Contract growers and co-operatives spread fertiliser, seed and feed on plots that are too wet, steep or small for a tractor. They need a folding agricultural quadcopter with a granule spreader. One person must carry it to the field in a pickup, unfold it, fill it and fly. Loads are weighed in at the field edge. Batteries are swapped at each refill, and growers want to keep the packs they own. The aircraft works in light rain and fertiliser dust, lands on stubble, and is rinsed after use.

| Subject | Target or limit |
|---|---|
| Volume | 3,000 a year |
| Load | 16 kg of granules, 0.5 to 6 mm; at least 30 litres, for light seed |
| Take-off mass | 37 kg at most, the limit of the operators' permits |
| Size ready to fly | 2.1 x 2.1 m at most, propellers turning; 1.0 m high at most |
| Size folded | 1.0 x 1.0 m at most in plan |
| Folding | one person, no tools |
| Lowest part of the spreader | at least 40 mm above firm ground |
| Spreading | at least 0.5 kg/s; swath at least 8 m; rate set in flight |
| Hover with full load | at least 6 minutes on one pack |
| Battery (existing) | 12 cells, 44.4 V, 22 Ah, 550 A; 172 x 236 x 115 mm; 6.1 kg |
| Environment | 0 to 40 °C, light rain, fertiliser dust |
| Factory cost | 2,000 euros, without battery and flight electronics |

---

**What the rotors must lift**

At 37 kg each rotor carries 37 x 9.81 / 4 = 91 N. Within the 2.1 m limit I could turn 1.01 m propellers on arms 771 mm long, which would save about 13% of the hover power. But the joint would then carry a longer lever, and at the same 130 degree fold the motor pod would land on the next arm. I choose 882 mm propellers on a 681 mm arm. Neighbouring shafts are 963 mm apart, so the tips clear each other by 81 mm.

Ideal hover power is 91 N x 7.9 m/s = 0.72 kW a rotor. At 60% efficiency that is 1.2 kW, or about 4 N m at 2,900 rpm. The motor gives 5 N m rated and 9 N m peak. Thrust follows torque, so the peak is about 91 x 9 / 4 = 205 N a rotor, 2.3 times the weight. That peak sizes the arms. For landing I take three times the weight on four legs: 272 N each.

**Keeping the balance as the load runs out**

The load must sit on the centre line, because it leaves in flight. A battery behind the hopper, about 310 mm aft, would pull the centre of gravity back by 51 mm at 37 kg and by 90 mm empty, at the 21 kg I budget for. So the battery lies in a trough in the hopper's top, 62 mm aft of centre, and the hopper's nose reaches forward with the filler.

The hopper hangs on the legs, which pass through grooves in its shoulders. Separate struts from the body's floor could carry it too, but they would only repeat the legs, which already pass there. Battery, hopper, spreader and load come to about 27 kg, or 66 N a leg in hover.

**An arm joint that thrust cannot open**

The arms fold sideways about a vertical pin; the joint's faces meet 300 mm from the centre. At peak thrust the joint sees 205 N x 0.381 m = 78 N m. If the 6 mm pin carried this alone, it would bend at about 540 MPa, beyond plain stainless steel. A side latch would need about 78 / 0.023 = 3.4 kN of preload to keep 46 mm high faces shut.

Instead, two half shells overlap for 54 mm, and a sleeve screws over them on an M50 x 3 thread and wedges on a cone. It leaves the thread after seven turns and slides out along the arm. The stress in the nylon shells and sleeve, with creep, has yet to be worked out.

Both tubes are 40 mm across with 1.5 mm walls. The inner one is aluminium 6061-T6: 104 N m where it leaves the body gives 62 MPa, and about 70 MPa nominal at the pair of 8 mm holes near the joint. The outer tube is carbon fibre, because its mass swings with the motor. It is bonded in its hinge half and held by four flush rivets, so that the sleeve passes over them.

**A body that closes the arms' load path**

Plates and separate tube clamps would mean many screws and more joints to seal. One moulded tub in PA6-GF30 replaces them. Each arm rests in a ring in the outer wall and on two saddles inside. An eight-sided inner wall ties the four arms together, and buttresses support it beside its notches. It is 4.7 mm thick: at 3.7 mm its estimated buckling margin at peak thrust would be only 2.1, and less when warm. The extra millimetre at least doubles that (4.7³ / 3.7³ = 2.05), to about 4.3, for about 42 g. The deck is 2 mm phenolic laminate; carbon sheet would cost more for a plate that mainly carries electronics.

**Blades that fold and stay on**

Each blade pulls about 4.7 kN at 4,300 rpm. It turns on a bush whose two spigots stand in the hub and the cap bar, so the M5 bolt only clamps. Each spigot sees about 2,350 N / 55 mm² = 43 MPa of mean shear. A wave spring presses the root with 30 N, so a blade stays where a hand puts it. Glass-filled nylon blades serve the cost, but their eyes see 58 MPa at full speed. Fatigue in damp, warm nylon, with a weld line at the eye, must be worked out before release. The root is cored into ribs to avoid thick, voided plastic.

**Throwing granules**

The disc is 224 mm across and turns at 1,200 rpm, a rim speed of 14 m/s. Throwing 0.6 kg/s takes 0.6 x 126 x 0.112² = 0.95 N m. The disc motor's 0.4 N m through a 12 to 30 tooth belt gives 1.0 N m. The stirrer takes up to 1.7 / 19 = 0.09 N m of it, so 0.6 kg/s can be just out of reach; the 0.5 kg/s asked for needs up to 0.88 N m, before friction. A motor directly above the disc would stand in the granules' path; the belt puts it to one side.

A turning gate sets the rate. Its 60 degrees take 240 of the servo's 270. If the disc slows, the control board closes the gate. The belt cover clears the vanes by 13.5 mm, more than twice the largest grain. A stirrer, geared 19 to 1, breaks bridges in the throat, and a slip clutch protects it.

**Processes for 3,000 a year**

- Body, hinges, fittings and spreader shells: injection moulded. Bores and threads that must fit are cut afterwards, which keeps the moulds simpler.
- Hopper: rotationally moulded HDPE. Blow moulding needs a dearer mould. Shrinkage varies, so the tray has slots, the leg clamps have large holes, and the collar hangs on radial pins.
- Legs, skids and braces: sawn aluminium tube.
- Cap bars, clutch plates and controller lids: blanked. Tray, its lip and stirrer: laser-cut and bent.
- Pod clamps: sawn from an extrusion. Controller cases: die cast.

Motors, speed controllers, servo, reducer, bearings, belt, connectors, fuses, lock-out switch and carbon tubes are bought.

**Power and leads**

Loaded hover draws about 120 A. The battery plug is rated at 250 A and 450 A peak. A heavy-copper board feeds a twisted pair through each arm, behind a 125 A fuse. A blown fuse would drop the aircraft, but so would a short, which could also start a fire; 125 A holds at the speed controller's 120 A peak. The leads cross the fold in a braid, and a coil in the outer tube holds 200 mm of slack for the 77 mm that folding takes. A plug behind each pod lets it come off whole. The spreader's harness runs down a leg and along a brace. Two more cores end at a lock-out switch on the rear left leg, 0.33 m up and half a metre below the propellers. It keeps propellers and disc from starting during refills. The flight controller reads it only before a start, so that a wet or broken switch can't stop them in flight, and takes an open circuit as locked.

**Building and servicing it**

Inserts, power board and sockets go into the tub first, then the finished arms. Leg sockets and legs follow. The hopper comes up from below with collar and tray fitted, and its clamps slide up the legs. Braces and skids close the frame. The spreader locks on by a 30 degree turn and one thumb screw. Deck, canopy, propellers and battery come last. The battery leaves rearward over a low lip.

**Check against the brief**

Lift-off limit, lock-out, arm fuses, arm joints, blades and inner wall must pass their tests before release.

- Load: missed at the permitted mass. Hopper and structure are sized for 16 kg, but see the next line.
- Take-off mass: missed. The budget was 21 kg empty; the pieces add up to an estimated 23.9 kg, so 39.9 kg with full load. The permit leaves 13.1 kg of granules. Question to the buyer: is that enough, or may the aircraft cost more to lose 2.9 kg?
- Hopper volume: missed by pouring alone; to be tested with raking. It encloses about 40 litres, but the filler sits at the front and below the shoulders' tops, so granules will not fill all of it by themselves. With a 30 degree slope from the filler I estimate only 24 litres, so seed must be raked back with a paddle, which isn't in the model yet.
- Ready to fly: met, 1,845 x 1,845 mm and 879 mm high.
- Folded: met, 846 mm over the skids' sleeves and about 780 mm the other way.
- Folding without tools: met, though four sleeves at seven turns each are slow. Lifting it into a pickup alone, 17.8 kg without the pack, has to be tried.
- Ground clearance: met, 50 mm under the disc's shaft, and 45 mm if the skids' foam is pressed until the skid fittings touch. Stubble taller than that reaches the spreader: the buyer must say how high it stands, and the legs may have to grow.
- Spreading rate: 0.5 kg/s by calculation, before friction, and set in flight by the gate; to be tested, as is the swath.
- Hover: at 39.9 kg about 134 A, so 8 minutes on 80% of the pack; to be tested.
- Battery: met at the size given, but tightly: 0.3 mm play at each end, against 2 mm rubber, and about 2 mm between straps and body when it is lifted out. A swollen pack may stick, and levering at it can start a fire, so the tray's rear lip comes off with two thumb screws. The pack then slides out level, with 11 mm above its straps. Whether the growers' packs fit the 12 mm plug is a question to the buyer.
- Rain, rinsing, dust and temperature: to be tested. Gaskets, felts and drains are provided.
- Cost: not costed; bought parts and mouldings must be priced before release. Nylon blades, the laminate deck, plain moulds and the rotationally moulded hopper serve it.
- Volume: the processes suit 3,000 a year.

Weak spots: nothing senses the fill, and 40 litres of fertiliser would overload the aircraft, so loads must be weighed, and the flight controller has yet to be set to break off a lift-off that takes more thrust than 37 kg needs. It is to judge the thrust from the motors' commands and the pack's voltage, and the limit has to be found in weighed lift-offs. The battery plug is the only isolator, and there is no stop button; the lock-out works through the flight controller, and a short in its lead would read as free, so a resistor must be added at the switch to tell the two apart. A blown arm fuse still drops the aircraft, so the buyer must say if people can be kept from under it, and the fuses have to be tried on a shorted arm. The body's inner wall needs a load test, warm as well as cold.

design.py (build123d, millimetres) builds the pieces and their assembly, and ends with product, the parts list, where each made piece names the folder of its shop programs. Its other words: bodies: what moves as one, the first standing still; joins: how the copies of a body hold; joints: a tree, each at 0 in the pose drawn; stops: copies that meet at the end of a range; couples: gears, screws, belts and cables; cables: drawn only; order: each copy with the way it comes from, and how far; show: about six seconds of the product at work; bends: pressed aside as the other moves; carries: the load of its use; yearly: how many are made in a year; spec: the ratings, loads, sizes and flows of such a product; drives: what moves each axis; tools: tool points with their payload; balances: it walks, flies, swims or balances; unit: two parts of one bought reducer or screw. Part 1 of 5:

FILE: design.py
"""Folding agricultural quadcopter with a granule spreader. The nose points to -y."""
import functools
import math
from bisect import bisect
from itertools import accumulate

from build123d import *


DRAFT = 1  # degrees, on moulded walls
RIB_DRAFT = 0.6
WALL = 3  # of the nylon mouldings
TAPPING_PILOT, TAPPING_CLEAR = 2.3, 3.2  # for 2.9 mm tapping screws
M3_CLEAR, M4_CLEAR, M5_CLEAR = 3.4, 4.5, 5.5
LEAD_IN, END_CHAMFER = 1, 0.5  # at the mouth of a bore, and on what goes into it
RIVET_HOLE, RIVET_HEAD = 3.3, 6  # for 3.2 mm blind rivets

# Arms
MOTOR_R = 681  # half the wheelbase
ARM_Z = 755
ARM_ANGLES = (-45, 45, 135, 225)  # front left, rear left, rear right, front right
ARM_D, ARM_WALL = 40, 1.5
ARM_BORE = 40.1
ARM_ROOT_R = 88  # where the inner tube begins
ROOT_BOLTS_R, ROOT_ACCESS_D = (98, 124), 8
BUNG_R, BUNG_L, BUNG_SLIT = 140, 10, 0.8
PAIR_Y, LEAD_PITCH = 9, 5.8  # an arm's twisted pair runs beside the root bolts
BRAID_D, BRAID_FROM, BRAID_TO, COIL_R, COIL_FROM, COIL_PITCH, COIL_TURNS = 11, -78, 84, 14, 124, 36, 3.75  # from the fold
POWER_LEAD_D, SIGNAL_LEAD_D, AERIAL_LEAD_D, LAMP_LEAD_D = 4.5, 2.5, 1.8, 2
SEAL_R, SEAL_D, SEAL_L, SEAL_LIP, SEAL_SQUEEZE = 172, 54, 16, 6, 0.8

# Fold, measured from the plane where the hinge halves meet
HINGE_R = 300
FOLD = 130  # just short of where the pod meets the next arm
PIVOT_X, PIVOT_Y, PIN_D = 9, 34, 6
PIN_L, PIN_THREAD, PIN_THREAD_L, PIN_WASHER_T = 70, 5, 9.5, 1  # a shoulder screw: all four bushes run on its ground shank, and its nut seats without pinching the ears
PIVOT_HOLE, PIVOT_BUSH_L = 8, 8  # a bush in each ear
INNER_EAR_CORE, OUTER_EAR_CORE = 6.5, 7.7  # the pivot's holes as moulded
HINGE_D, HINGE_SOCKET, NOSE_L, HINGE_END = 46.4, 66, 54, 80
BAND_D, BAND_L = 47.6, 4  # round the socket's mouth
HINGE_GAP, SPLIT_GAP, CORE_D = 0.2, 1.4, 38.8  # CORE_D: the bore as moulded
BONDED_BORE, HINGE_RIVET_X, HINGE_RIVET_ANGLES = 40.2, 68, (45, 135, 225, 315)
TUBE_STOP, MOUTH_R = -6, 17.4  # each tube stops on a collar, whose bell mouth keeps the leads off the sawn end
MOUTH = [(0, MOUTH_R + 0.4), (0.4, MOUTH_R), (1.4, MOUTH_R), (2.4, MOUTH_R + 0.4)]  # distance from the tube's end, radius; then at 45 degrees
FRAME_L, FRAME_SIDE = 18, 24.5  # the ribbed frame round each half
OUTER_EAR_Z, INNER_EAR_Z, EAR_T, EAR_R, EAR_RIB = 17.2, 26.1, 8.8, 8.8, 2.8
SIDE_BOLTS_X, TOP_BOLTS_X, BOLT_FLATS = (-28, -54), (-25, -57), 45
TUBE_NUT_D, TUBE_NUT_HEAD, TUBE_NUT_L, TUBE_NUT_SUNK = 5, 6, 8, 0.25  # M3 rivet nuts, flush in the inner tube
PIN_SPACER_L, FOLD_WASHER_D, FOLD_WASHER_T = 35, 18, 1
AERIAL_X, AERIAL_D = -41, 8
THREAD_D, THREAD_PITCH, THREAD_FROM, THREAD_TO = 50, 3, 26, 42  # M50 x 3
CONE_FROM, RING_END_D = 48, 45  # the cone on which the sleeve draws the half shells together
SLEEVE_D, SLEEVE_FROM, SLEEVE_NECK, SLEEVE_NECK_D, SLEEVE_END, SLEEVE_RIBS, SLEEVE_THREAD_TO = 55, 21.5, 62, 50.4, 86, 24, 45
TAKE_UP = 3  # how much further the sleeve can go on than drawn
SLEEVE_LIP = HINGE_END + TAKE_UP
UNLOCK_TURNS = 12
INNER_TUBE_L = HINGE_R + TUBE_STOP - ARM_ROOT_R
OUTER_TUBE_L = 383

# Motor pod, measured from where the rotor axis meets the arm axis
CLAMP_FROM, CLAMP_TO, CLAMP_D, CLAMP_TOP, CLAMP_FLANGE = -50, 44, 46, 25, 3.5
CLAMP_SLIT, CLAMP_EAR, CLAMP_EAR_Z, CLAMP_SCREW_Z = 2, 5, -33, -28
CLAMP_SCREWS_X = (-42, -20, 2)
CLAMP_CORE, CLAMP_STOP = 39, HINGE_R + PIVOT_X + OUTER_TUBE_L - MOTOR_R  # the bore as extruded is left as the tube's shoulder
INDEX_X, INDEX_HOLE = -25, 3.1  # the tips of two screws stand in the tube and set the rotor's axis upright
POD_PLUG_X, XT90_BODY = -74, (14, 9)  # where socket and plug meet, behind the clamp, so that they come out with the pod; their lengths
CLAMP_SLOTS_X, CLAMP_SLOT_W, CLAMP_SLOT_L = (-36, -14, 8), 5, 20
POD_CABLE_X, POD_CABLE_D, POD_WINDOW_D = 25, 18, 23
CASE_FROM, CASE_TO, CASE_W, CASE_H, CASE_WALL, CASE_R = -85, 42, 62, 21.5, 2.5, 6
LID_T = 1.5
POD_SCREWS = [(x, y) for x in (-42, 36) for y in (-26.5, 26.5)]
LID_SCREWS = [(-79, -25), (-79, 25)]
MOTOR_SCREWS = [(x, y) for x in (-16, 16) for y in (-16, 16)]
PHASE_X, PHASE_D, PHASE_LEAD_D = 30, 12, 3.5
PHASE_SOCKET_X, PHASE_PLUG, PHASE_BODY, PHASE_BOW = -71, (22, 8), (12, 9), 5  # at the controller's far end, so that the lid comes down on the motor's leads
POTTING_T = 3  # under the controller's board
MOTOR_Z = CLAMP_TOP + LID_T + CASE_H
MOTOR_D, MOTOR_H, STATOR_D, STATOR_H, STATOR_Z, STATOR_SLOTS = 104, 35, 96, 16, 9, 36
MOTOR_BASE_T, MOTOR_BAND_TO, MOTOR_SHAFT, MOTOR_TUBE_D, MOTOR_BEARINGS_Z = 6, 26, 12, 30, (3, 22)
CLIP_T, CLIP_GROOVE_D, CLIP_GROOVE_W = 1, 11.5, 1.1  # a circlip DIN 471, 12 x 1, under the lower bearing takes the rotor's thrust
CLIP_W, CLIP_LUG_H, CLIP_LUG_W, CLIP_GAP, CLIP_HOLE = 1.8, 3.3, 3.4, 3.3, 1.7
LENS_L, LENS_WALL, LENS_SPIGOT = 22, 2, 6

# Propeller, measured from the top of the bell
PROP_R = 441
BLADE_PIVOT = 41
HUB_W, HUB_BASE, HUB_BLOCK, HUB_PILOT, HUB_PCD, HUB_CORNER = 30, 13, 39, 10, 23, 3
BUSH_D, BUSH_BORE, WASHER_T, WASHER_D, CAP_BAR_T = 16, 5.3, 0.5, 30, 3
SPIGOT_HOLE, SPIGOT_SEAT, SPIGOT_L = 10, 3, 2.8  # hub and cap bar take a blade's pull from the bush's two spigots
SPIGOT_PRESS, SPIGOT_PLAY, BUSH_EDGE = 0.03, 0.1, 0.3
WAVE_WASHER, WAVE_GAP, SHIM_T = (17.2, 24, 0.25), 0.9, 0.1  # 1.7 high when free; between two shims it presses with 30 N, and keeps a blade where it is put
ROOT_D, ROOT_T, ROOT_RIM, ROOT_BEVEL = 42, 16.3, 9.6, 4
WAVE_Z = ROOT_T + 2 * WASHER_T + SHIM_T
BUSH_L = WAVE_Z + WAVE_GAP + SHIM_T
EYE_RING_R, EYE_RIM_R, EYE_POCKETS, EYE_PITCH, EYE_SPOKE = 12.7, 16.6, 5, 46, 2  # pockets in both faces leave a ring and a rim on a web and spokes
NECK_GROOVES, NECK_GROOVE_W, NECK_GROOVE_TO = [(8.6, 11.5, 14), (13.3, 3.9, 4.7)], 5.2, 33  # on one side: x and y at the eye, y at the end; they leave ribs that run out into the neck
ROOT_WEB, NECK_WEB = 3, 3.8  # in the eye, and at the grooves' end
BLADE_SWING = (-100.5, 100.5)  # until the neck meets the hub's block
# Distance from the pivot, leading edge, trailing edge, pitch, thickness at the edges, hump
BLADE_ROWS = [(2, 18, -18, 0, 11, 0.3), (20, 19, -19, 0, 8.4, 0.3), (35, 20.5, -22.5, 3, 4.4, 0.6), (50, 22, -30, 9, 3, 1.9), (72, 24.5, -42, 16, 1.7, 3.5),
              (98, 27, -50, 19, 1.2, 4), (135, 27, -49, 16, 1.2, 4), (185, 24, -44, 13, 1.2, 3.8), (245, 20, -37, 11, 1.2, 3.2),
              (305, 16, -30, 9, 1.2, 2.5), (363, 11, -23, 8, 1.2, 1.7), (PROP_R - BLADE_PIVOT, 4, -18, 7, 1.2, 0.8)]
ROTOR_ANGLES = (90, 0, 90, 0)  # of the hub against its arm

# Fuselage
TUB_Z, RIM_Z, TUB_DRAFT = 705, 781, 1.5
TUB_PLAN, TUB_CORNER = [(140, 88), (88, 140), (42, 166)], 16  # one quarter of the floor
RING_D = 48
CHANNEL_Y, CRADLE_TOP, RIB_T, WEB_T = 22.5, 746, 2.4, 3.4
KEEP_R, KEEP_T, KEEP_HOLE, NOTCH_Z, NOTCH_W = 85.5, 4.7, 32, 767, 32  # the inner wall that ties the arms together
BUTTRESS_Y, BUTTRESS_T = 22, 2.8  # two beside each notch keep that wall from buckling
DECK_T, DECK_INSET = 2, 4
DECK_SCREWS = [(x, y) for x in (-118, 118) for y in (-26, 26)]
CANOPY_SCREWS = [(x, y) for x in (-34, 34) for y in (-136, 136)]
DECK_WINDOWS, DECK_WINDOW = [(0, -44), (0, 44)], (64, 22)
POWER_BOARD, POWER_BOARD_Z, POWER_BOARD_T, BOARD_T = 100, 716, 3.2, 1.6
POWER_SCREWS = [(x, y) for x in (-44, 44) for y in (-10, 10)]
ARM_SOCKET_R, ARM_SOCKET_PITCH, ARM_SOCKET_HOLE, BATTERY_HOLE = 42, 11, 4.5, 7.5  # XT90, and 4 AWG from the battery
ARM_FUSE, ARM_FUSE_R = (20, 10, 8), 24  # one between the board's middle and each arm's socket
BATTERY_PADS, PMU_OUTLET, SPREADER_OUTLET, SIGNAL_HEADER = [(-10, -34), (10, -34)], (-12, 43), (8, 43), (0, 14)
INLET_Y, INLET_W, INLET_D, INLET_SCREW_X = -112, 40, 20, 27  # panel socket with 12 mm contacts
INLET_FLANGE, INLET_Z, FLAT_GASKET_T = (68, 28), TUB_Z - 0.8, 1
BATTERY_PLUG_L, BATTERY_LEAD_D = 38, 9.5
HARNESS_GLAND = (108, 0)

# Canopy: place along y, half width, height over the arms' axis
CANOPY_WALL = 2.4
CANOPY_ROWS = [(-196, 84, 38), (-150, 104, 45), (-120, 141, 51), (-88, 158, 55), (-45, 161, 58), (0, 160, 59), (45, 161, 58), (88, 158, 55), (120, 141, 50), (150, 104, 44), (192, 82, 37)]
CANOPY_ENDS = dict(start=(32, "dome"), end=(30, "dome"))
SPINE_ROWS = [(-168, 34, 34), (-140, 40, 50), (-100, 50, 60), (-50, 60, 64), (0, 64, 65), (60, 62, 63), (110, 52, 57), (142, 44, 48), (166, 38, 33)]
GASKET_T, GASKET_W, GASKET_SQUEEZE = 2, 4, 0.8
STATUS_LENS_Y, STATUS_LENS_D, STATUS_LAMP_Z = -183, 14, 11
STATUS_LAMP_Y, STATUS_LAMP_D, STATUS_LAMP_L = -167.8, 8, 14  # in the body's nose, so that no lead ties the canopy
WELL_D, WELL_FLOOR, WELL_HOLE = 9.4, 2.5, 4  # well and hole leave room for the scatter of two mouldings' shrinkage
PMU_X, RECEIVER_Y, GNSS_Y = -84, -84, 130  # on the deck; the compass lies in the tail, furthest from the battery's leads

# Landing gear; a station is measured up the leg from the skid's axis
SKID_X, SKID_Z, SKID_L = 405, 18, 594
LEG_Y, SPLAY = 72, 23
LEG_D, LEG_WALL, LEG_BORE, BRACE_D = 20, 1.5, 20.1, 18
FOAM_D, FOAM_WALL, FOAM_FROM, FOAM_TO = 36, 8.25, 100, 265
BRACE_STATION, BRACE_SHORT = 156, 16
BRACE_L = round(2 * (SKID_X - BRACE_STATION * math.sin(math.radians(SPLAY)) - BRACE_SHORT))
MOUNT_STATION, MOUNT_L, MOUNT_BOLT, MOUNT_BORE = 478, 42, 30, 20.3  # the mount slides up the leg
FLOOR_STATION = (TUB_Z - SKID_Z) / math.cos(math.radians(SPLAY))
LEG_FROM, LEG_TO = LEG_D / 2, 739
SOCKET_L, SOCKET_BOLT, COLLAR_D = 48, 30, 27
SOCKET_STOP, SOCKET_NECK = LEG_TO - FLOOR_STATION, 16  # the shoulder on which the leg stops
SOCKET_FLANGE, SOCKET_T = (36, 46), 3.5
SOCKET_SCREWS = [(x, y) for x in (-11, 11) for y in (-17.5, 17.5)]
MOUNT_FOOT_AT, MOUNT_FOOT = -35, (46, 50)  # up the hopper's flank from where the leg crosses it
MOUNT_SCREWS = [(-48, -16), (-48, 16)]
MOUNT_HOLE = 6.2  # round each M5, for the scatter of the hopper's shrinkage
HARNESS_D, COUPLING_STATION, COUPLING_D, COUPLING_L = 6, 385, 16, 56
SWITCH_STATION, SWITCH_D, SWITCH_L, SWITCH_LEAD_Y = 342, 16, 36, 4.3  # just under the coupling the harness stands off the leg, and leaves room for the switch's ties
LEG_TIES, BRACE_TIES_X = (300, 230), (270, 170)
TEE_D, TEE_RUN, TEE_STEM, TEE_GAP, TEE_EAR, TEE_BOSS, TEE_GRIP = 26, 24, 46, 0.3, 3.2, 7.5, 0.02
SKID_TEE_SCREWS, TEE_CROSS_BOLT, TEE_FLATS = [(-17.5, 19), (17.5, 19)], 36, 24.4
BRACE_TEE_ALONG, BRACE_TEE_ACROSS, BRACE_TEE_BACK = 32, 16.5, 17.5  # two screws beside the brace, one behind the leg

# Hopper: height, size of the plan against the widest, corner radius
HOPPER_WALL = 3
HOPPER_PLAN = [(193, 156), (193, -143), (66, -270)]  # centres of the corners on the +x side
HOPPER_ROWS = [(184, 0.002, 63.4), (204, 0.002, 63.9), (330, 0.3, 76), (495, 1, 35), (638, 1, 31)]
TROUGH_W, TROUGH_Z, NOSE_Z, TROUGH_FRONT = 206, 566, 588, -138
GROOVE_R = 14
OPENING_D, FILLER_Y = 108, -224
# Knurled M5 inserts are melted flush into blind bosses after moulding, not moulded in; the holes are formed on pins, and don't vary with the wall
INSERT_D, INSERT_L, INSERT_HOLE_L, INSERT_HOLE_END = 7.9, 8, 10, 2  # the hole is 0.4 under the knurl
INSERT_BOSS_D, INSERT_BOSS_L, INSERT_FLARE = INSERT_D + 6.4, INSERT_HOLE_L + 3.2, 0.9
NECK_THREAD, NECK_PITCH, NECK_THREAD_FROM, NECK_THREAD_TO = 110, 3, 8, 21  # M110 x 3
NECK_H, NECK_FLANGE, NECK_BORE = 28, 126, 101.5
CAP_D, CAP_Z, CAP_DEEP, CAP_WALL, CAP_SCALLOPS, CAP_BORE, CAP_THREAD_L = 132, 10, 19.7, 2.4, 12, 106.8, 13
CAP_BUTTON_D, CAP_BUTTON_H, CAP_SEAL_T = 32, 5, 2
CAP_SEAL_D, CAP_GROOVE_D, CAP_GROOVE_W = 108.2, 108.6, 2.2  # the seal snaps into an undercut
TETHER_W, TETHER_T, TETHER_Z = 16, 2, 565
SWIVEL_D, SWIVEL_H, TETHER_HOLE = 6, 2.4, 6.4  # the cap turns under its tether
BATTERY, BATTERY_Y, PAD_T = (172, 236, 115), 62, 5  # 12S, 22 Ah
TRAY_W, TRAY_FROM, TRAY_T, TRAY_SPACER = 188, -122, 2, 4  # the spacers leave the straps room under the tray
BUMPER, BUMPER_X, BATTERY_PLAY = (25, 2, 10), 79, 0.3  # rubber on the tray's stops and lip
BATTERY_ROOM = BATTERY[1] / 2 + BATTERY_PLAY + BUMPER[1]
TRAY_STOP, TRAY_TO = BATTERY_Y - BATTERY_ROOM, BATTERY_Y + BATTERY_ROOM  # the battery lies between two stops in front and a lip behind
TONGUE_W, TRAY_RELIEF, STOP_H, LIP_H = 124, 3, 28, 15
LIP_FOOT, CLINCH_D = (28, 22), 5.4  # the lip stands on two ears of the tray, and comes off by hand
LIP_SCREWS = [(side * (TRAY_W - LIP_FOOT[0]) / 2, TRAY_TO + 15) for side in (-1, 1)]
TRAY_SCREWS = [(side * x, y) for side in (-1, 1) for x, y in ((48, -108), (66, 45), (66, 152))]
TRAY_SLOT = (9, 6.6)  # round each screw, for the scatter of the hopper's shrinkage
STRAPS_Y, STRAP_W, STRAP_T = (BATTERY_Y - 55, BATTERY_Y + 55), 25, 2

# Spreader; its drive housing points to +y before the unit is turned
SPREADER_TURN = 30
THROAT_R, THROAT_TOP, THROAT_WALL = 60, 182, 2.5
LUG_R, LUG_Z, LUG_T, LUG_W, TWIST = 63.6, 177, 3.5, 16, 30
COLLAR_BORE_R, COLLAR_FROM, COLLAR_TO, LOCK_SCREW_Z, LOCK_SCREW_ANGLE = 64.9, 174, 206, 179.8, SPREADER_TURN + 130
COLLAR_SCREW_Z, COLLAR_SCREW_ANGLES, RAMP_L, RAMP_H = 198.5, (45, 135, 225, 315), 11, 1.5
COLLAR_PIN, COLLAR_HOLE = (8, 5), 8.3
LUGS = (0, 120, 240)
BELL_R, BELL_KNEE_Z, BELL_TOP_R = 95, 124, 71
BULGE_W, BULGE_FROM, BULGE_TO, BULGE_TOP, HOUSING_WALL = 180, 28, 148, 150, 2.5
BULKHEAD_R, BULKHEAD_Y, BULKHEAD_OFF, BULKHEAD_T = 70.3, 52, 40.7, 1.8  # it seals board and motor off from the gate: round the gate, toward the side, and along the servo's end
BULKHEAD_SCREWS, BULKHEAD_BOSS_D, BULKHEAD_PAD_D = [(51.5, 43.5), (-23, 68)], 6.8, 6  # on its wet side; they hold the base up against its gasket
LEAD_NOTCH_AT, LEAD_NOTCH = 66, (5, 1.8)  # in its foot, for the servo's lead
DRAIN_R, DRAIN_D, DRAIN_ANGLES, WEEP_D = 66, 4, (25, 132, 180, 225, 270, 330), 2.5  # round the gate and under its gears; in the belt cover
BASE_Z, BASE_T, BASE_RIM, SKIRT_Z = 98, 3, 10, 84
BASE_TOP = BASE_Z + BASE_T
HOUSING_Z, GASKET_OUT = BASE_TOP + 0.8, 2.5
BELL_SCREW_ANGLES, BELL_BOSS_D, BELL_BOSS_TOP = (180, 240, 300, 0), 7.6, 122.5
BELL_SCREWS = [((BELL_R + 5) * math.cos(math.radians(a)), (BELL_R + 5) * math.sin(math.radians(a))) for a in BELL_SCREW_ANGLES]
BULGE_SCREWS = [(side * x, y) for side in (-1, 1) for x, y in ((BULGE_W / 2 + 5, 95), (34, BULGE_TO + 5))]
HOUSING_SCREWS = BELL_SCREWS + BULGE_SCREWS
PORT_IN, PORT_OUT, PORT_ANGLE, PORTS, GATE_TURN = 18.5, 57, 58, (30, 150, 270), 60  # 43 cm2 open
GATE_R, GATE_T, GATE_TEETH, PINION_TEETH, MODULE, PINION_ANGLE, PINION_W = 63, 3, 88, 22, 1.5, 132, 8.2  # 240 of the servo's 270 degrees
GATE_LUG_ANGLE, GATE_LUG_W, GATE_LUG_R, GATE_PEG_R, GATE_PEG_D = 300, 8, 69, 66.5, 5  # the gate's stops
SECTOR_R, SECTOR_H, PINION_WEB, SPLINE_D, SPLINE_TEETH = 61.8, 8.5, 3.5, 5.9, 25
GATE_Z, WIPER_R, WIPER_W, WIPER_T, WIPER_SQUEEZE = BASE_TOP + 0.05, 61.6, 3.5, 2, 0.25
WIPER_GROOVE_Z = GATE_Z + WIPER_SQUEEZE - WIPER_T
HUB_D, HUB_TOP, HUB_THREAD = 24, 115, 18  # M18 x 1
SERVO_Z = 120.4  # of its ears; it hangs from the roof
SERVO_SCREWS = [(x, y) for x in (-34.85, 14.65) for y in (-5, 5)]
BELT_CENTRES, BIG_PULLEY, SMALL_PULLEY, BELT_W, BELT_Z, BELT_TRAVEL = 112.17, 30, 12, 9, 91.5, 2  # HTD 3M, 288 long
DISC_MOTOR_D, DISC_MOTOR_H, DISC_MOTOR_PILOT, DISC_MOTOR_PCD = 60, 42, 12, 25
DISC_MOTOR_SCREWS = [(x * DISC_MOTOR_PCD / 2, BELT_CENTRES + y * DISC_MOTOR_PCD / 2) for x, y in ((1, 0), (0, 1), (-1, 0), (0, -1))]
COVER_R, COVER_Z, CUP_Z = 18.5, 82.5, 77.5  # 13.5 over the vanes, twice the largest grain; deeper only round the shaft
COVER_SCREWS = [(side * x, y) for x, y in ((23.5, 76), (DISC_MOTOR_D / 2 + 4, 110)) for side in (-1, 1)]
SHAFT_D, UPPER_BEARING_Z, LOWER_BEARING_Z, BEARING_D, BEARING_W = 8, 99.5, 74.5, 16, 5  # 688
BEARING_SEAT, SEAT_CORE, BEARING_SHOULDER, REDUCER_SPIGOT = BEARING_D - 0.08, 15.4, 13.5, 8  # SEAT_CORE: the seat as moulded
FLOATING_SEAT = BEARING_D + 0.06  # the lower bearing slides in it
SEAT_MOUTH = 16.7  # the lead-in
SHAFT_FROM, SHAFT_FLAT, SHAFT_TO, SHAFT_COLLAR_D, SHAFT_COLLAR_T, SHAFT_END_D = 50, 7, 116, 10.4, 1.5, 5
PULLEY_Z, PULLEY_L, PULLEY_HUB_L = LOWER_BEARING_Z + BEARING_W + 2, 16, 5
PULLEY_SCREW_Z = PULLEY_Z + PULLEY_HUB_L / 2
LIP_SEAL, SEAL_SLEEVE_L = (10, 16, 4), 6.5  # under the lower bearing
DISC_R, DISC_Z, DISC_T, DISC_HUB_FROM, DISC_HUB_TO, VANES, VANE_H = 112, 52, 3, 61, LOWER_BEARING_Z - SEAL_SLEEVE_L, 6, 14
DISC_SEAT = DISC_HUB_FROM - 0.6  # proud of the shaft's shoulder, so that the nut clamps hub, spacers, bearings and pulley
DISC_HUB_FLATS, DISC_HUB_PROUD, DISC_HUB_PLAY, DISC_HUB_GROOVE, DISC_BOSS_D = 14, 0.5, 0.04, (12, 2), 21  # the steel hub that is moulded into the disc
LOWER_SEAT_Z = LOWER_BEARING_Z - 0.5  # the upper bearing alone locates the shaft
LIP_SEAL_Z = LOWER_SEAT_Z - 1 - LIP_SEAL[2]
REDUCER_D, REDUCER_L, REDUCER_RATIO = 28, 30, 19
STIRRER_R, STIRRER_W, STIRRER_T, STIRRER_H = 44, 14, 2, 45
# The stirrer slips at 1.7 N m: two disc springs, each pressed 0.25 of its 0.45, squeeze it with 330 N between two keyed plates and their linings
CLUTCH_Z, CLUTCH_D, CLUTCH_PLATE_T, LINING_T = HUB_TOP + REDUCER_L + 6, 24, 1.5, 1
CLUTCH_SPRING, SPRING_FREE, SPRING_FITTED = (8.2, 16, 0.6), 1.05, 0.8
CLUTCH_HOLE = (8.2, 7.2)  # across, and over the flat
STIRRER_Z = CLUTCH_Z + CLUTCH_PLATE_T + LINING_T
SPRINGS_Z = STIRRER_Z + STIRRER_T + LINING_T + CLUTCH_PLATE_T
CLUTCH_TOP = SPRINGS_Z + 2 * SPRING_FITTED
CONTROL_BOARD, CONTROL_BOARD_AT, CONTROL_BOARD_Z = (50, 58), (57, 93), 110
CONTROL_SCREWS = [(-21, 25), (21, -25)]
HARNESS_PLUG, MOTOR_PLUG, SERVO_PLUG = (2, -23), (-9, 23), (-20.5, -12)
SPREADER_GLAND_Y, SPREADER_GLAND_Z, SPREADER_PLUG_L = 86, 134, 44


def tan(degrees):
    return math.tan(math.radians(degrees))


def polar(radius, degrees):
    return radius * math.cos(math.radians(degrees)), radius * math.sin(math.radians(degrees))


def post(places, z0, z1, d, lean=DRAFT, mode=Mode.ADD):
    """Round bosses or holes in the part being built, d across at z0 and narrowing toward z1."""
    high, feet = abs(z1 - z0), [Plane((x, y, z0), z_dir=(0, 0, z1 - z0)) for x, y in places]
    add([Solid.make_cone(d / 2, d / 2 - high * tan(lean), high, foot) if lean else Solid.make_cylinder(d / 2, high, foot) for foot in feet], mode=mode)


def bore(places, z0, z1, d, lean=0):
    post(places, z0, z1, d, lean, Mode.SUBTRACT)


def cross_hole(start, way, d, depth):
    add(Solid.make_cylinder(d / 2, depth, Plane(start, z_dir=way)), mode=Mode.SUBTRACT)


def countersink(start, way, d, hole_d):
    """A 90 degree cone, d across at start."""
    add(Solid.make_cone(d / 2, hole_d / 2, (d - hole_d) / 2, Plane(start, z_dir=way)), mode=Mode.SUBTRACT)


def turned(points, axis=Axis.Z, mode=Mode.ADD):
    """Revolves an outline of (radius, z) about Z, or of (x, radius) about X."""
    with BuildSketch(Plane.XZ) as outline:
        Polygon(*points, align=None)
    revolve(outline.sketch, axis, mode=mode)


def at_height(shape, z):
    return [edge for edge in shape.edges() if all(abs((edge @ t).Z - z) < 0.01 for t in (0, 0.5, 1))]


def section(x, y0, y1, z0, z1, n, mid, slope):
    """The upper half of a section across X: y0 to y1 wide at height mid, up to z1. n: 2 an ellipse, 3 full. It leans in by slope, the draft."""
    y, half, high = (y0 + y1) / 2, (y1 - y0) / 2, z1 - mid
    lean = min(slope * high, 0.6 * half)
    turns = [k * math.pi / 400 for k in range(401)]
    rise = [abs(math.sin(t)) ** (2 / n) if 0 < k < 400 else 0 for k, t in enumerate(turns)]
    fine = [Vector(x, y + (half - lean * r) * math.copysign(abs(math.cos(t)) ** (2 / n), math.cos(t)), mid + high * r) for t, r in zip(turns, rise)]
    run = [0, *accumulate((b - a).length for a, b in zip(fine, fine[1:]))]
    spots = [(bisect(run, s := run[-1] * k / 12) - 1, s) for k in range(1, 12)]
    points = [fine[0], *(fine[i] + (fine[i + 1] - fine[i]) * ((s - run[i]) / (run[i + 1] - run[i])) for i, s in spots), fine[-1]]
    ways = [Vector(0, -lean, way * high).normalized() * (run[-1] / 12) for way in (1, -1)]
    return Wire([Edge.make_spline(points, ways, parameters=list(range(13)), scale=False), Edge.make_line((x, y0, mid), (x, y1, mid))])


def domed(row, depth):
    """Rows that close an end over depth."""
    x, y0, y1, z0, z1, n, mid = row
    return [(x + depth * (1 - math.sqrt(1 - f * f)), y0 * f, y1 * f, z0, mid + (z1 - mid) * f, n, mid) for f in (0.12, 0.2, 0.3, 0.4, 0.5, 0.6, 0.7, 0.8, 0.87, 0.93, 0.97, 0.99, 1)]


def even(rows, count):
    """Rows at even steps, on curves that pass through the given ones and never overshoot them."""
    steps = [math.hypot(b[0] - a[0], max(abs(v - u) for u, v in zip(a[1:5], b[1:5]))) for a, b in zip(rows, rows[1:])]
    rates = [[(v - u) / h for u, v in zip(a, b)] for a, b, h in zip(rows, rows[1:], steps)]
    slopes = [rates[0], *([2 * p * q / (p + q) if p * q > 0 else 0 for p, q in zip(a, b)] for a, b in zip(rates, rates[1:])), rates[-1]]
    out = []
    for i in range(count):
        s, k = i * sum(steps) / (count - 1), 0
        while k < len(steps) - 1 and s > steps[k]:
            s, k = s - steps[k], k + 1
        t, h = s / steps[k], steps[k]
        out.append([(1 + 2 * t) * (1 - t) ** 2 * a + t * (1 - t) ** 2 * h * p + t * t * (3 - 2 * t) * b + t * t * (t - 1) * h * q for a, b, p, q in zip(rows[k], rows[k + 1], slopes[k], slopes[k + 1])])
    return out


def dome(rows, n, wall=0.0, start=None, end=None, floor=0.0):
    """A smooth solid along Y that stands on z = floor, through rows (y, half width, height). With wall: the room inside it."""
    rows = [(y, -half, half, 0, high, n, floor) for y, half, high in rows]
    if wall:
        slope = lambda k, i: (rows[min(k + 1, len(rows) - 1)][i] - rows[max(k - 1, 0)][i]) / (rows[min(k + 1, len(rows) - 1)][0] - rows[max(k - 1, 0)][0])
        rows = [(r[0], *(r[i] + wall * math.hypot(1, slope(k, i)) * (1 if i % 2 else -1) for i in range(1, 5)), n, floor - 1) for k, r in enumerate(rows)]
    for way, how in ((1, start), (-1, end)):
        first, rest = (rows[0], rows[1:]) if way > 0 else (rows[-1], rows[-2::-1])
        first = (first[0] + way * wall, *first[1:])
        rows = ((domed(first, way * (how[0] - wall)) if how else [first]) + rest)[::way]
    rows = even(rows, 40 if start else 20)
    near = [(rows[max(k - 1, 0)], rows[min(k + 1, len(rows) - 1)]) for k in range(len(rows))]
    steep = [min(math.hypot(1, abs(b[1] - a[1]) / (b[0] - a[0])), 4) for a, b in near]
    return Solid.make_loft([Rot(0, 0, 90) * section(*r, tan(2) * s) for r, s in zip(rows, steep)])


def gear_outline(teeth, first, count, backlash=0.2):
    """Points round count involute teeth, the first one centred on the angle first."""
    pitch = MODULE * teeth / 2
    base, root, tip = pitch * math.cos(math.radians(20)), pitch - 1.25 * MODULE, pitch + MODULE
    involute = lambda r: math.degrees(math.tan(a := math.acos(min(base / r, 1))) - a)
    half = lambda r: 90 / teeth - math.degrees(backlash / 2 / pitch) + involute(pitch) - involute(r)
    radii = [root, *(max(root, base) + (tip - max(root, base)) * k / 4 for k in range(root >= base, 5))]
    return [[[polar(r, first + 360 * k / teeth + side * half(r)) for r in radii[::-side]] for side in (-1, 1)] for k in range(count)]


def toothed_edge(flanks):
    """Draws the teeth into the line being built."""
    for k, (rising, falling) in enumerate(flanks):
        if k:
            Line(flanks[k - 1][1][-1], rising[0])
        Spline(*rising)
        Line(rising[-1], falling[0])
        Spline(*falling)


# Fuselage

RIM_GROWTH = (RIM_Z - TUB_Z) * tan(TUB_DRAFT)
DECK_Z = RIM_Z - DECK_T
KEEP_SIDE = (KEEP_R + CHANNEL_Y) / math.sqrt(2)
FLOOR_Z = TUB_Z + WALL
LEG_TOP_X = SKID_X - (TUB_Z - SKID_Z) * tan(SPLAY)
LEG_INSERTS = [(side * (LEG_TOP_X + x), side * (leg + y)) for side in (1, -1) for leg in (-LEG_Y, LEG_Y) for x, y in SOCKET_SCREWS]
ROOT_INSERTS = [polar(r, angle) for angle in ARM_ANGLES for r in ROOT_BOLTS_R]
ROOT_INSERT_Z = ARM_Z - ARM_D / 2
INLET_SCREWS = [(x, INLET_Y) for x in (-INLET_SCREW_X, INLET_SCREW_X)]


def rim_outline(grow=0.0):
    """The fuselage's outline at its rim."""
    half = [(x, -y) for x, y in TUB_PLAN[::-1]] + TUB_PLAN
    with BuildSketch() as outline:
        Polygon(*half, *[(-x, -y) for x, y in half], align=None)
        fillet(outline.vertices(), TUB_CORNER)
        offset(amount=RIM_GROWTH + grow)
    return outline.sketch


@functools.cache
def tub_body(inset=0.0):
    with BuildPart() as tub:
        extrude(Pos(0, 0, RIM_Z) * rim_outline(-inset), TUB_Z + inset - RIM_Z, taper=TUB_DRAFT)
        fillet(at_height(tub.part, TUB_Z + inset), 5 - inset)
    return tub.part


def keep_wall():
    """An eight-sided wall from floor to deck. Thrust presses its top together and stretches the floor; leads cross it at the notches."""
    corners = [tuple(Vector(KEEP_R, y).rotate(Axis.Z, angle))[:2] for angle in ARM_ANGLES for y in (-CHANNEL_Y, CHANNEL_Y)]
    with BuildPart() as keep:
        for side, mode in ((1, Mode.ADD), (-1, Mode.SUBTRACT)):
            with BuildSketch(Plane.XY.offset(FLOOR_Z - 1)):
                Polygon(*corners, align=None)
                offset(amount=side * KEEP_T / 2, kind=Kind.INTERSECTION)
            extrude(amount=DECK_Z - FLOOR_Z + 1, taper=side * RIB_DRAFT, mode=mode)
        for plane in (Plane.XZ, Plane.YZ):
            with BuildSketch(plane):
                Polygon((-NOTCH_W / 2, NOTCH_Z), (NOTCH_W / 2, NOTCH_Z), (NOTCH_W / 2 + 16, DECK_Z), (-NOTCH_W / 2 - 16, DECK_Z), align=None)
            extrude(amount=KEEP_R, both=True, mode=Mode.SUBTRACT)
    return keep.part


def buttresses():
    """Webs from the inner wall's notched sides, through the screw towers, to the outer wall."""
    feet = [(math.copysign(KEEP_SIDE, x), math.copysign(BUTTRESS_Y, y)) for x, y in DECK_SCREWS] + [(math.copysign(BUTTRESS_Y, x), math.copysign(KEEP_SIDE, y)) for x, y in CANOPY_SCREWS]
    with BuildPart() as webs:
        for foot, tower in zip(feet, DECK_SCREWS + CANOPY_SCREWS):
            with BuildSketch(Plane((*foot, FLOOR_Z - 1), x_dir=Vector(tower) - Vector(foot), z_dir=(0, 0, 1))):
                with Locations((-0.5, 0)):
                    Rectangle(SEAL_R - KEEP_SIDE, BUTTRESS_T, align=(Align.MIN, Align.CENTER))
            extrude(amount=NOTCH_Z - FLOOR_Z + 1, taper=RIB_DRAFT)
    return webs.part


def arm_cradle():
    """A channel from the inner wall to the outer, and in it two saddles with bolt bosses, that carry an arm tube along +x."""
    with BuildPart() as cradle:
        with BuildSketch(Plane.XY.offset(FLOOR_Z - 1)):
            with Locations(*[((KEEP_R + SEAL_R) / 2 - 0.5, y) for y in (-CHANNEL_Y, CHANNEL_Y)]):
                Rectangle(SEAL_R - KEEP_R + 1, WEB_T)
        extrude(amount=DECK_Z - FLOOR_Z + 1, taper=RIB_DRAFT)
        for x in ROOT_BOLTS_R:
            with BuildSketch(Plane.XY.offset(FLOOR_Z - 1)):
                with Locations((x, 0)):
                    Rectangle(RIB_T, 2 * CHANNEL_Y)
            extrude(amount=CRADLE_TOP - FLOOR_Z, taper=RIB_DRAFT)
        add(Solid.make_cylinder(ARM_D / 2, SEAL_R + 10, Plane((0, 0, ARM_Z), x_dir=(0, 0, 1), z_dir=(1, 0, 0))), mode=Mode.SUBTRACT)
        bolts = [(x, 0) for x in ROOT_BOLTS_R]
        post(bolts, FLOOR_Z - 1, ROOT_INSERT_Z, 10, RIB_DRAFT)
        bore(bolts, ARM_Z, ROOT_INSERT_Z - 8, 5)
        bore(bolts, ROOT_INSERT_Z - 8, FLOOR_Z - 1, 4.8, RIB_DRAFT)
    return cradle.part


def arm_core():
    """The drafted hole that the mould leaves for an arm."""
    return Solid.make_cone(ARM_D / 2 - 0.2, ARM_D / 2 - 0.5, 16, Plane((SEAL_R, 0, ARM_Z), z_dir=(-1, 0, 0)))


def arm_bore():
    """The same hole as sized, with its lead-in, inward from x = 0."""
    r = ARM_BORE / 2
    with BuildPart(mode=Mode.PRIVATE) as hole:
        turned([(-16, 0), (-16, r), (-LEAD_IN, r), (1, r + LEAD_IN + 1), (1, 0)], Axis.X)
    return hole.part


def make_fuselage(moulded=False):
    with BuildPart() as cradles:
        add([Rot(0, 0, angle) * arm_cradle() for angle in ARM_ANGLES])
        add(buttresses())
        add(tub_body(WALL / 2), mode=Mode.INTERSECT)
    with BuildPart() as tub:
        add(tub_body())
        for angle in ARM_ANGLES:  # the rings in which the arms leave the body
            add(Rot(0, 0, angle) * Solid.make_cone(RING_D / 2 + 0.2, RING_D / 2, 12, Plane((SEAL_R - 12, 0, ARM_Z), z_dir=(1, 0, 0))))
        add(tub_body(WALL), mode=Mode.SUBTRACT)
        for angle in ARM_ANGLES:
            add(Rot(0, 0, angle) * (arm_core() if moulded else Pos(SEAL_R, 0, ARM_Z) * arm_bore()), mode=Mode.SUBTRACT)
        add(cradles.part)
        add(keep_wall())
        post(DECK_SCREWS + CANOPY_SCREWS, FLOOR_Z - 1, DECK_Z, 11.5, RIB_DRAFT + 0.2)  # towers, cored from below
        bore(DECK_SCREWS + CANOPY_SCREWS, TUB_Z, DECK_Z - 10, 6.8, RIB_DRAFT + 0.2)
        bore(DECK_SCREWS + CANOPY_SCREWS, DECK_Z, DECK_Z - 7.5, 4)
        post(LEG_INSERTS, FLOOR_Z - 1, TUB_Z + 12, 9.4)
        bore(LEG_INSERTS, TUB_Z, TUB_Z + 9.8, 5)
        post(POWER_SCREWS + INLET_SCREWS, FLOOR_Z - 1, POWER_BOARD_Z, 6.6)
        bore(POWER_SCREWS, POWER_BOARD_Z, TUB_Z + 1.5, TAPPING_PILOT)
        bore(INLET_SCREWS, TUB_Z, TUB_Z + 7.5, TAPPING_PILOT)
        with BuildSketch(Plane.XY.offset(TUB_Z)):
            with Locations((0, INLET_Y)):
                RectangleRounded(INLET_W + 0.4, INLET_D + 0.4, 4)
            with Locations(HARNESS_GLAND):
                Circle(6.1)
        extrude(amount=WALL, mode=Mode.SUBTRACT)
        if not moulded:
            cross_hole((0, -150, ARM_Z + STATUS_LAMP_Z), (0, -1, 0), STATUS_LAMP_D, 30)
            for angle in ARM_ANGLES:  # for the arms' leads and plugs
                cross_hole((*polar(KEEP_R + KEEP_T, angle), ARM_Z), polar(-1, angle), KEEP_HOLE, 2 * KEEP_T)
    return tub.part


def make_deck():
    with BuildPart() as deck:
        with BuildSketch():
            add(rim_outline(-DECK_INSET))
            with Locations(*DECK_WINDOWS):
                RectangleRounded(*DECK_WINDOW, 8, mode=Mode.SUBTRACT)
            with Locations(*DECK_SCREWS, *CANOPY_SCREWS):
                Circle(M3_CLEAR / 2, mode=Mode.SUBTRACT)
        extrude(amount=DECK_T)
    return deck.part


def make_canopy_gasket():
    with BuildPart() as gasket:
        with BuildSketch():
            add(rim_outline((GASKET_W - WALL) / 2))
            add(rim_outline(-(GASKET_W + WALL) / 2), mode=Mode.SUBTRACT)
        extrude(amount=GASKET_T)
    return gasket.part


@functools.cache
def canopy_body(wall=0.0):
    """The canopy as a solid on z = 0; with wall, the room inside it."""
    with BuildPart() as canopy:
        add(dome(CANOPY_ROWS, 3, wall, **CANOPY_ENDS))
        add(dome(SPINE_ROWS, 5, wall, floor=10))
    return canopy.part


def arm_notches():
    return [Rot(0, 0, angle) * Solid.make_cylinder(SEAL_D / 2 - SEAL_SQUEEZE, 150, Plane((SEAL_R - SEAL_LIP - 1, 0, 0), z_dir=(1, 0, 0))) for angle in ARM_ANGLES]


def make_canopy(moulded=False):
    deck = RIM_Z - ARM_Z
    lip = deck + GASKET_T - GASKET_SQUEEZE
    with BuildPart() as inside:  # the lip that presses the gasket, and four screw wells
        extrude(Pos(0, 0, lip) * rim_outline(-0.7), 30, taper=-DRAFT)
        extrude(Pos(0, 0, lip) * rim_outline(-2.3), 30, taper=DRAFT, mode=Mode.SUBTRACT)
        post(CANOPY_SCREWS, deck + 40, deck, WELL_D + 4.3)
        add(canopy_body(CANOPY_WALL / 2), mode=Mode.INTERSECT)
    with BuildPart() as canopy:
        add(canopy_body())
        add(canopy_body(CANOPY_WALL), mode=Mode.SUBTRACT)
        add(inside.part)
        add(arm_notches(), mode=Mode.SUBTRACT)
        bore(CANOPY_SCREWS, deck + 40, deck + WELL_FLOOR, WELL_D, DRAFT)
        bore(CANOPY_SCREWS, deck, deck + 3, WELL_HOLE)
        if not moulded:
            cross_hole((0, -180, STATUS_LAMP_Z), (0, -1, 0), STATUS_LENS_D, 30)
    return canopy.part


def make_socket_gasket():
    with BuildPart() as gasket:
        with BuildSketch():
            SlotOverall(*INLET_FLANGE)
            RectangleRounded(INLET_W + 0.4, INLET_D + 0.4, 4, mode=Mode.SUBTRACT)
            with Locations((INLET_SCREW_X, 0), (-INLET_SCREW_X, 0)):
                Circle(M3_CLEAR / 2, mode=Mode.SUBTRACT)
        extrude(amount=FLAT_GASKET_T)
    return gasket.part


def make_power_board():
    with BuildPart() as board:
        with BuildSketch():
            RectangleRounded(POWER_BOARD, POWER_BOARD, 6)
            with Locations(*POWER_SCREWS):
                Circle(1.6, mode=Mode.SUBTRACT)
            with Locations(*BATTERY_PADS):
                Circle(BATTERY_HOLE / 2, mode=Mode.SUBTRACT)
            with PolarLocations(ARM_SOCKET_R, 4, ARM_ANGLES[0]):
                with GridLocations(0, ARM_SOCKET_PITCH, 1, 2):
                    Circle(ARM_SOCKET_HOLE / 2, mode=Mode.SUBTRACT)
        extrude(amount=POWER_BOARD_T)
    return board.part


# Arms: X runs outward

# Directions from the arm's axis, as places whose Z points outward
HINGE_SCREWS = [Pos(x, 0, 0) * Rot(angle, 0, 0) for xs, angles in ((TOP_BOLTS_X, (0, 180)), (SIDE_BOLTS_X, (90, 270))) for angle in angles for x in xs]
AERIAL_HOLES = [Pos(AERIAL_X, 0, 0) * Rot(angle, 0, 0) for angle in (0, 180)]  # the upper is plugged; the lower drains, and on one arm takes the aerial
HINGE_RIVETS = [Pos(HINGE_RIVET_X, 0, 0) * Rot(angle, 0, 0) for angle in HINGE_RIVET_ANGLES]
INDEX_SCREWS = [Pos(INDEX_X, 0, 0) * Rot(angle, 0, 0) for angle in (90, 270)]
RIVET_SUNK = 0.2  # so that the sleeve passes over the heads


def radial_holes(places, d, sunk=None, on=Pos()):
    """Holes through a tube's wall. sunk: the radius at which a countersink begins, and its size there."""
    for place in places:
        axis = (on * place).z_axis
        cross_hole(axis.position, axis.direction, d, ARM_D)
        if sunk:
            countersink(axis.position + axis.direction * sunk[0], -axis.direction, sunk[1], d)


def arm_tube(length):
    outside, inside = ARM_D / 2, ARM_D / 2 - ARM_WALL
    turned([(0, inside), (0, outside - END_CHAMFER), (END_CHAMFER, outside), (length - END_CHAMFER, outside), (length, outside - END_CHAMFER), (length, inside)], Axis.X)


def make_inner_tube():
    joint = Pos(HINGE_R - ARM_ROOT_R, 0, 0)
    with BuildPart() as tube:
        arm_tube(INNER_TUBE_L)
        bolts = [(r - ARM_ROOT_R, 0) for r in ROOT_BOLTS_R]  # they clamp the lower wall, and go in through the upper
        bore(bolts, -ARM_D, 0, M4_CLEAR)
        bore(bolts, 0, ARM_D, ROOT_ACCESS_D)
        radial_holes(HINGE_SCREWS, TUBE_NUT_D, (ARM_D / 2, TUBE_NUT_HEAD + 2 * TUBE_NUT_SUNK), joint)
        radial_holes(AERIAL_HOLES, AERIAL_D, on=joint)
    return tube.part


def make_root_seal():
    on_ring, on_tube = RING_D / 2 - 0.6, ARM_D / 2 - SEAL_SQUEEZE
    with BuildPart() as seal:
        with BuildSketch() as outline:
            Polygon((-SEAL_LIP, on_ring + LEAD_IN), (LEAD_IN - SEAL_LIP, on_ring), (0, on_ring), (0, on_tube), (SEAL_L - LEAD_IN, on_tube), (SEAL_L, on_tube + LEAD_IN),
                    (SEAL_L, SEAL_D / 2), (-SEAL_LIP, SEAL_D / 2), align=None)
            fillet(outline.vertices().group_by(Axis.X)[-1].sort_by(Axis.Y)[-1], 5)
        revolve(axis=Axis.X)
    return seal.part


BUNG_HOLES = {"red": (PAIR_Y, LEAD_PITCH / 2), "black": (PAIR_Y, -LEAD_PITCH / 2), "signal": (-PAIR_Y, 4), "aerial": (-PAIR_Y, -4)}


def make_arm_bung():
    """Grips the leads, and keeps rain and dust from coming up the tube into the body. They are laid in through its slits, which the tube squeezes shut.
    On three arms the smallest hole stays free, and vents the barometer."""
    r = ARM_D / 2 - ARM_WALL
    with BuildPart() as bung:
        turned([(0, 0), (BUNG_L, 0), (BUNG_L, r - 0.6), (BUNG_L - 2, r + 0.6), (0, r + 0.6)], Axis.X)
        with BuildSketch(Plane.YZ):
            for (y, z), d in zip(BUNG_HOLES.values(), (POWER_LEAD_D, POWER_LEAD_D, SIGNAL_LEAD_D, AERIAL_LEAD_D)):
                with Locations(Pos(y, z) * Rot(0, 0, math.degrees(math.atan2(2 * z, y)))):
                    Circle(d / 2)
                    Rectangle(r, BUNG_SLIT, align=(Align.MIN, Align.CENTER))
        extrude(amount=BUNG_L, mode=Mode.SUBTRACT)
    return bung.part


def hinge_frame(middle, ear_z, top, ways):
    """The ribbed frame round a hinge half, pocketed up to its ears. ways: the sides toward which it stands."""
    grown, rib = FRAME_SIDE * tan(RIB_DRAFT), RIB_T / 2
    with BuildPart() as frame:
        for way in ways:
            face = Plane((middle, 0, 0), x_dir=(1, 0, 0), z_dir=(0, way, 0))
            with BuildSketch(face):
                Rectangle(FRAME_L, 2 * top)
            extrude(amount=FRAME_SIDE, taper=RIB_DRAFT)
            for low, high in ((rib, ear_z / 2 - rib), (ear_z / 2 + rib, ear_z)):
                with BuildSketch(face.offset(FRAME_SIDE)):
                    with GridLocations(0, low + high, 1, 2):
                        Rectangle(FRAME_L - 2 * WALL + 2 * grown, high - low + 2 * grown)
                extrude(amount=WALL / 2 - FRAME_SIDE, taper=RIB_DRAFT, mode=Mode.SUBTRACT)
    return frame.part


def ear_room(low, high=None):
    """The heights between which an ear lies, drafted toward the pin; without high, all that is above it."""
    lean = 60 * tan(RIB_DRAFT)
    with BuildPart() as room:
        with BuildSketch(Plane.YZ):
            Polygon((-60, low + lean), (0, low), (60, low + lean), *([(60, high - lean), (0, high), (-60, high - lean)] if high else [(60, 90), (-60, 90)]), align=None)
        extrude(amount=100, both=True)
    return room.part


def inner_ear():
    """A fan of ribs on a web, from the frame to the pin's boss."""
    pin, back, top = Vector(PIVOT_X, PIVOT_Y), 0.5 - FRAME_L, INNER_EAR_Z + EAR_T

    def fan(inset):
        r, corners = EAR_R - inset, [Vector(back + inset, FRAME_SIDE - 0.5 - inset / 2), Vector(back + inset, inset), Vector(-0.5 - inset / 2, inset)]
        touch = lambda corner, side: pin + (corner - pin).normalized().rotate(Axis.Z, side * math.degrees(math.acos(r / (corner - pin).length))) * r
        with BuildSketch(mode=Mode.PRIVATE) as outline:
            with BuildLine():
                Polyline(touch(corners[0], -1), *corners, touch(corners[2], 1))
                ThreePointArc(touch(corners[2], 1), pin + Vector(polar(r, 45)), touch(corners[0], -1))
            make_face()
        return outline.sketch

    with BuildPart() as pockets:
        with BuildSketch() as plan:
            add(fan(EAR_RIB))
            with Locations(pin):
                Circle(EAR_R - 1, mode=Mode.SUBTRACT)
                with PolarLocations(20, 2, 216, 48):
                    Rectangle(60, RIB_T - 0.4, mode=Mode.SUBTRACT)
            fillet(plan.vertices(), 0.7)
        extrude(amount=EAR_T - WALL, taper=DRAFT)
    with BuildPart() as ear:
        extrude(Pos(0, 0, INNER_EAR_Z) * fan(0), EAR_T, taper=DRAFT)
        mirror(pockets.part, Plane.XY.offset(top / 2), mode=Mode.SUBTRACT)
        add(ear_room(INNER_EAR_Z), mode=Mode.INTERSECT)
    return ear.part


def bell_mouth(tube_end, way, to_r):
    """The collar's bore as (x, radius), from the tube's end outward."""
    last, r = MOUTH[-1]
    return [(tube_end + way * along, radius) for along, radius in (*MOUTH, (last + to_r - r, to_r))]

def hinge_barrel(start, end, threaded=False):
    """The outside of a hinge half; both ends are drafted. The threaded half's cone stands back, so that the sleeve bears on the other's."""
    r, lean, back = HINGE_D / 2, 40 * tan(DRAFT), TAKE_UP if threaded else 0
    rise = THREAD_D / 2 - r
    thread = [(THREAD_TO + rise, r), (THREAD_TO, THREAD_D / 2), (THREAD_FROM, THREAD_D / 2), (THREAD_FROM - rise, r)]
    with BuildPart() as barrel:
        turned([(start, 0), (end, 0), *[(end, RING_END_D / 2)] * (end > NOSE_L), (NOSE_L - back, RING_END_D / 2), (CONE_FROM - back, r), *thread * threaded, (start, r)], Axis.X)
        with BuildSketch():
            Polygon((start, 0), (start + lean, -40), (end - lean, -40), (end, 0), (end - lean, 40), (start + lean, 40), align=None)
        extrude(amount=40, both=True, mode=Mode.INTERSECT)
    return barrel.part


def make_inner_hinge(moulded=False):
    """A socket for the inner tube, and a half shell in which the outer tube lies."""
    flat, r = BOLT_FLATS / 2, ARM_BORE / 2
    drafted = flat * (1 - tan(RIB_DRAFT))
    with BuildPart() as hinge:
        add(hinge_barrel(BAND_L / 2 - HINGE_SOCKET, NOSE_L))
        with BuildSketch(Plane.YZ.offset(1 - FRAME_L)):  # flats for the screws' heads
            Rectangle(60, 60)
            Polygon((flat, -drafted), (flat, drafted), (0, flat), (-flat, drafted), (-flat, -drafted), (0, -flat), align=None, mode=Mode.SUBTRACT)
        extrude(amount=-HINGE_SOCKET, mode=Mode.SUBTRACT)
        turned([(-HINGE_SOCKET, 0), (-HINGE_SOCKET, BAND_D / 2 - 2), (0.4 - HINGE_SOCKET, BAND_D / 2), (BAND_L - HINGE_SOCKET - 0.4, BAND_D / 2), (BAND_L - HINGE_SOCKET, BAND_D / 2 - 2), (BAND_L - HINGE_SOCKET, 0)], Axis.X)
        with Locations((-WALL / 2, 0, 0)):
            Box(60, 40, 60, align=(Align.MIN, Align.MIN, Align.CENTER), mode=Mode.SUBTRACT)
        add(hinge_frame(-FRAME_L / 2, INNER_EAR_Z, INNER_EAR_Z + WALL, (1, -1)))
        add([ear := inner_ear(), mirror(ear, Plane.XY, mode=Mode.PRIVATE)])
        if moulded:
            add([socket_core(), nose_core(), *pivot_cores(INNER_EAR_Z + EAR_T, INNER_EAR_CORE)], mode=Mode.SUBTRACT)
        else:
            turned([(-HINGE_SOCKET, 0), (-HINGE_SOCKET, r + LEAD_IN), (LEAD_IN - HINGE_SOCKET, r), (TUBE_STOP, r), *bell_mouth(TUBE_STOP, 1, r), (NOSE_L, r), (NOSE_L, 0)], Axis.X, Mode.SUBTRACT)
            radial_holes(HINGE_SCREWS, M3_CLEAR)
            radial_holes(AERIAL_HOLES, AERIAL_D)
            bore([(PIVOT_X, PIVOT_Y)], -40, 40, PIVOT_HOLE)
    return hinge.part


def pivot_cores(top, d):
    """The drafted holes that the mould leaves in a pair of ears."""
    return [Solid.make_cone(d / 2, d / 2 - 0.15, EAR_T, Plane((PIVOT_X, PIVOT_Y, side * top), z_dir=(0, 0, -side))) for side in (1, -1)]


def socket_core():
    """The drafted hole that the mould leaves in the inner half's socket and collar."""
    with BuildPart() as core:
        turned([(-HINGE_SOCKET, 0), (-HINGE_SOCKET, ARM_D / 2 - 0.02), (TUBE_STOP - 0.3, CORE_D / 2), (TUBE_STOP - 0.3, MOUTH_R - 0.3), (TUBE_STOP + 2, MOUTH_R - 0.4), (TUBE_STOP + 2, 0)], Axis.X)
    return core.part


def nose_core():
    """The drafted bed and cone that the mould leaves in the inner half's nose."""
    with BuildPart() as core:
        turned([(TUBE_STOP + 2, 0), (TUBE_STOP + 2, MOUTH_R - 0.4), (TUBE_STOP + 2.4 + CORE_D / 2 - MOUTH_R, CORE_D / 2), (NOSE_L, ARM_D / 2 - 0.02), (NOSE_L, 0)], Axis.X)
    return core.part


def outer_ear_outline(inset=0.0):
    """A heel on each ear ends the fold."""
    heel = lambda x: tuple(Vector(x, FRAME_SIDE - PIVOT_Y).rotate(Axis.Z, -FOLD) + Vector(PIVOT_X, PIVOT_Y))[:2]
    left, right, lean = HINGE_GAP, HINGE_GAP + FRAME_L, FRAME_SIDE * tan(RIB_DRAFT)
    with BuildSketch() as outline:
        Polygon((left, 0), (right, 0), (right - lean, FRAME_SIDE), (right - 0.6, heel(-14)[1]), heel(-14), heel(0.8), (left + lean, FRAME_SIDE), align=None)
        fillet(outline.vertices().group_by(Axis.Y)[-1].sort_by(Axis.X)[-1], 5)
        if inset:
            offset(amount=-inset)
    return outline.sketch


def make_outer_hinge(moulded=False):
    """The other half shell, which carries the sleeve's thread, and a ring, in which the outer tube is bonded and riveted."""
    left, top, r = HINGE_GAP, OUTER_EAR_Z + EAR_T, BONDED_BORE / 2
    with BuildPart() as ear:
        extrude(outer_ear_outline(), top)
        add(ear_room(OUTER_EAR_Z, top), mode=Mode.INTERSECT)
    with BuildPart() as pocket:  # cores the ear out to a rim, a web and the pin's boss
        with BuildSketch(Plane.XY.offset(top)) as plan:
            add(outer_ear_outline(EAR_RIB))
            with Locations((PIVOT_X, PIVOT_Y)):
                Circle(EAR_R - 1, mode=Mode.SUBTRACT)
            fillet(plan.vertices().filter_by(lambda v: v.Y < PIVOT_Y + EAR_R), 0.7)
        extrude(amount=WALL - EAR_T, taper=DRAFT)
        cross_hole((0, 0, 0), (1, 0, 0), HINGE_D, 2 * FRAME_L)
    with BuildPart() as hinge:
        add(hinge_barrel(left + WALL / 2, HINGE_END, threaded=True))
        add(hinge_frame(left + FRAME_L / 2, OUTER_EAR_Z, top, (1,)))
        add([ear.part, mirror(ear.part, Plane.XY, mode=Mode.PRIVATE)])
        add([pocket.part, mirror(pocket.part, Plane.XY, mode=Mode.PRIVATE), *pivot_cores(top, OUTER_EAR_CORE) * moulded], mode=Mode.SUBTRACT)
        with BuildSketch():
            Polygon((-1, SPLIT_GAP), (-1, -40), (NOSE_L + HINGE_GAP + 41 * tan(DRAFT), -40), (NOSE_L + HINGE_GAP, SPLIT_GAP), align=None)
        extrude(amount=40, both=True, mode=Mode.SUBTRACT)
        turned([(PIVOT_X - 3.5, 0), (PIVOT_X - 3.5, ARM_D / 2 - 0.4), (PIVOT_X + 0.3, ARM_D / 2 - 0.4), (PIVOT_X + 0.3, 0)], Axis.X)  # the collar goes right round, and swings clear of the nose
        socket = [(HINGE_END, ARM_D / 2 - 0.02), (PIVOT_X + 0.3, CORE_D / 2 - 0.1), (PIVOT_X + 0.3, MOUTH[0][1] + 0.3)] if moulded else [
            (HINGE_END, r + LEAD_IN), (HINGE_END - LEAD_IN, r), (PIVOT_X, r)]
        turned([(HINGE_END, 0), *socket, *bell_mouth(PIVOT_X, -1, r), (0, r + 0.1), (0, 0)], Axis.X, Mode.SUBTRACT)
        if not moulded:
            radial_holes(HINGE_RIVETS, RIVET_HOLE, (RING_END_D / 2, RIVET_HEAD + 2 * RIVET_SUNK))
            bore([(PIVOT_X, PIVOT_Y)], -40, 40, PIVOT_HOLE)
    return hinge.part


SLEEVE_NECK_R = (RING_END_D + (HINGE_D - RING_END_D) / (NOSE_L - CONE_FROM)) / 2  # the cone's, 1 short of its end
SLEEVE_BORE = [(SLEEVE_FROM, THREAD_D / 2), (SLEEVE_THREAD_TO, THREAD_D / 2), (CONE_FROM, HINGE_D / 2), (NOSE_L - 1, SLEEVE_NECK_R), (SLEEVE_LIP, SLEEVE_NECK_R)]


def make_lock_sleeve(moulded=False):
    r, neck, lip = SLEEVE_D / 2, SLEEVE_NECK_D / 2, ARM_D / 2 + 0.3
    grip_r, end_r = r - (NOSE_L - SLEEVE_FROM) * tan(DRAFT), neck - (SLEEVE_END - SLEEVE_NECK) * tan(DRAFT)
    inside = [(SLEEVE_FROM, 23.2), (CONE_FROM, 22.85), (NOSE_L, 22.5), (SLEEVE_LIP, 22.2)] if moulded else SLEEVE_BORE
    with BuildPart() as sleeve:
        turned([(SLEEVE_FROM, r), (NOSE_L, grip_r), (SLEEVE_NECK, neck), (SLEEVE_END - 2, end_r), (SLEEVE_END, end_r - 2), (SLEEVE_END, lip), (SLEEVE_LIP, lip), *inside[::-1]], Axis.X)
        with BuildSketch(Plane.YZ.offset(SLEEVE_FROM)):  # the grip
            with PolarLocations(r, SLEEVE_RIBS):
                Rectangle(3, 3.6)
        extrude(amount=NOSE_L - SLEEVE_FROM, taper=RIB_DRAFT)
    return sleeve.part
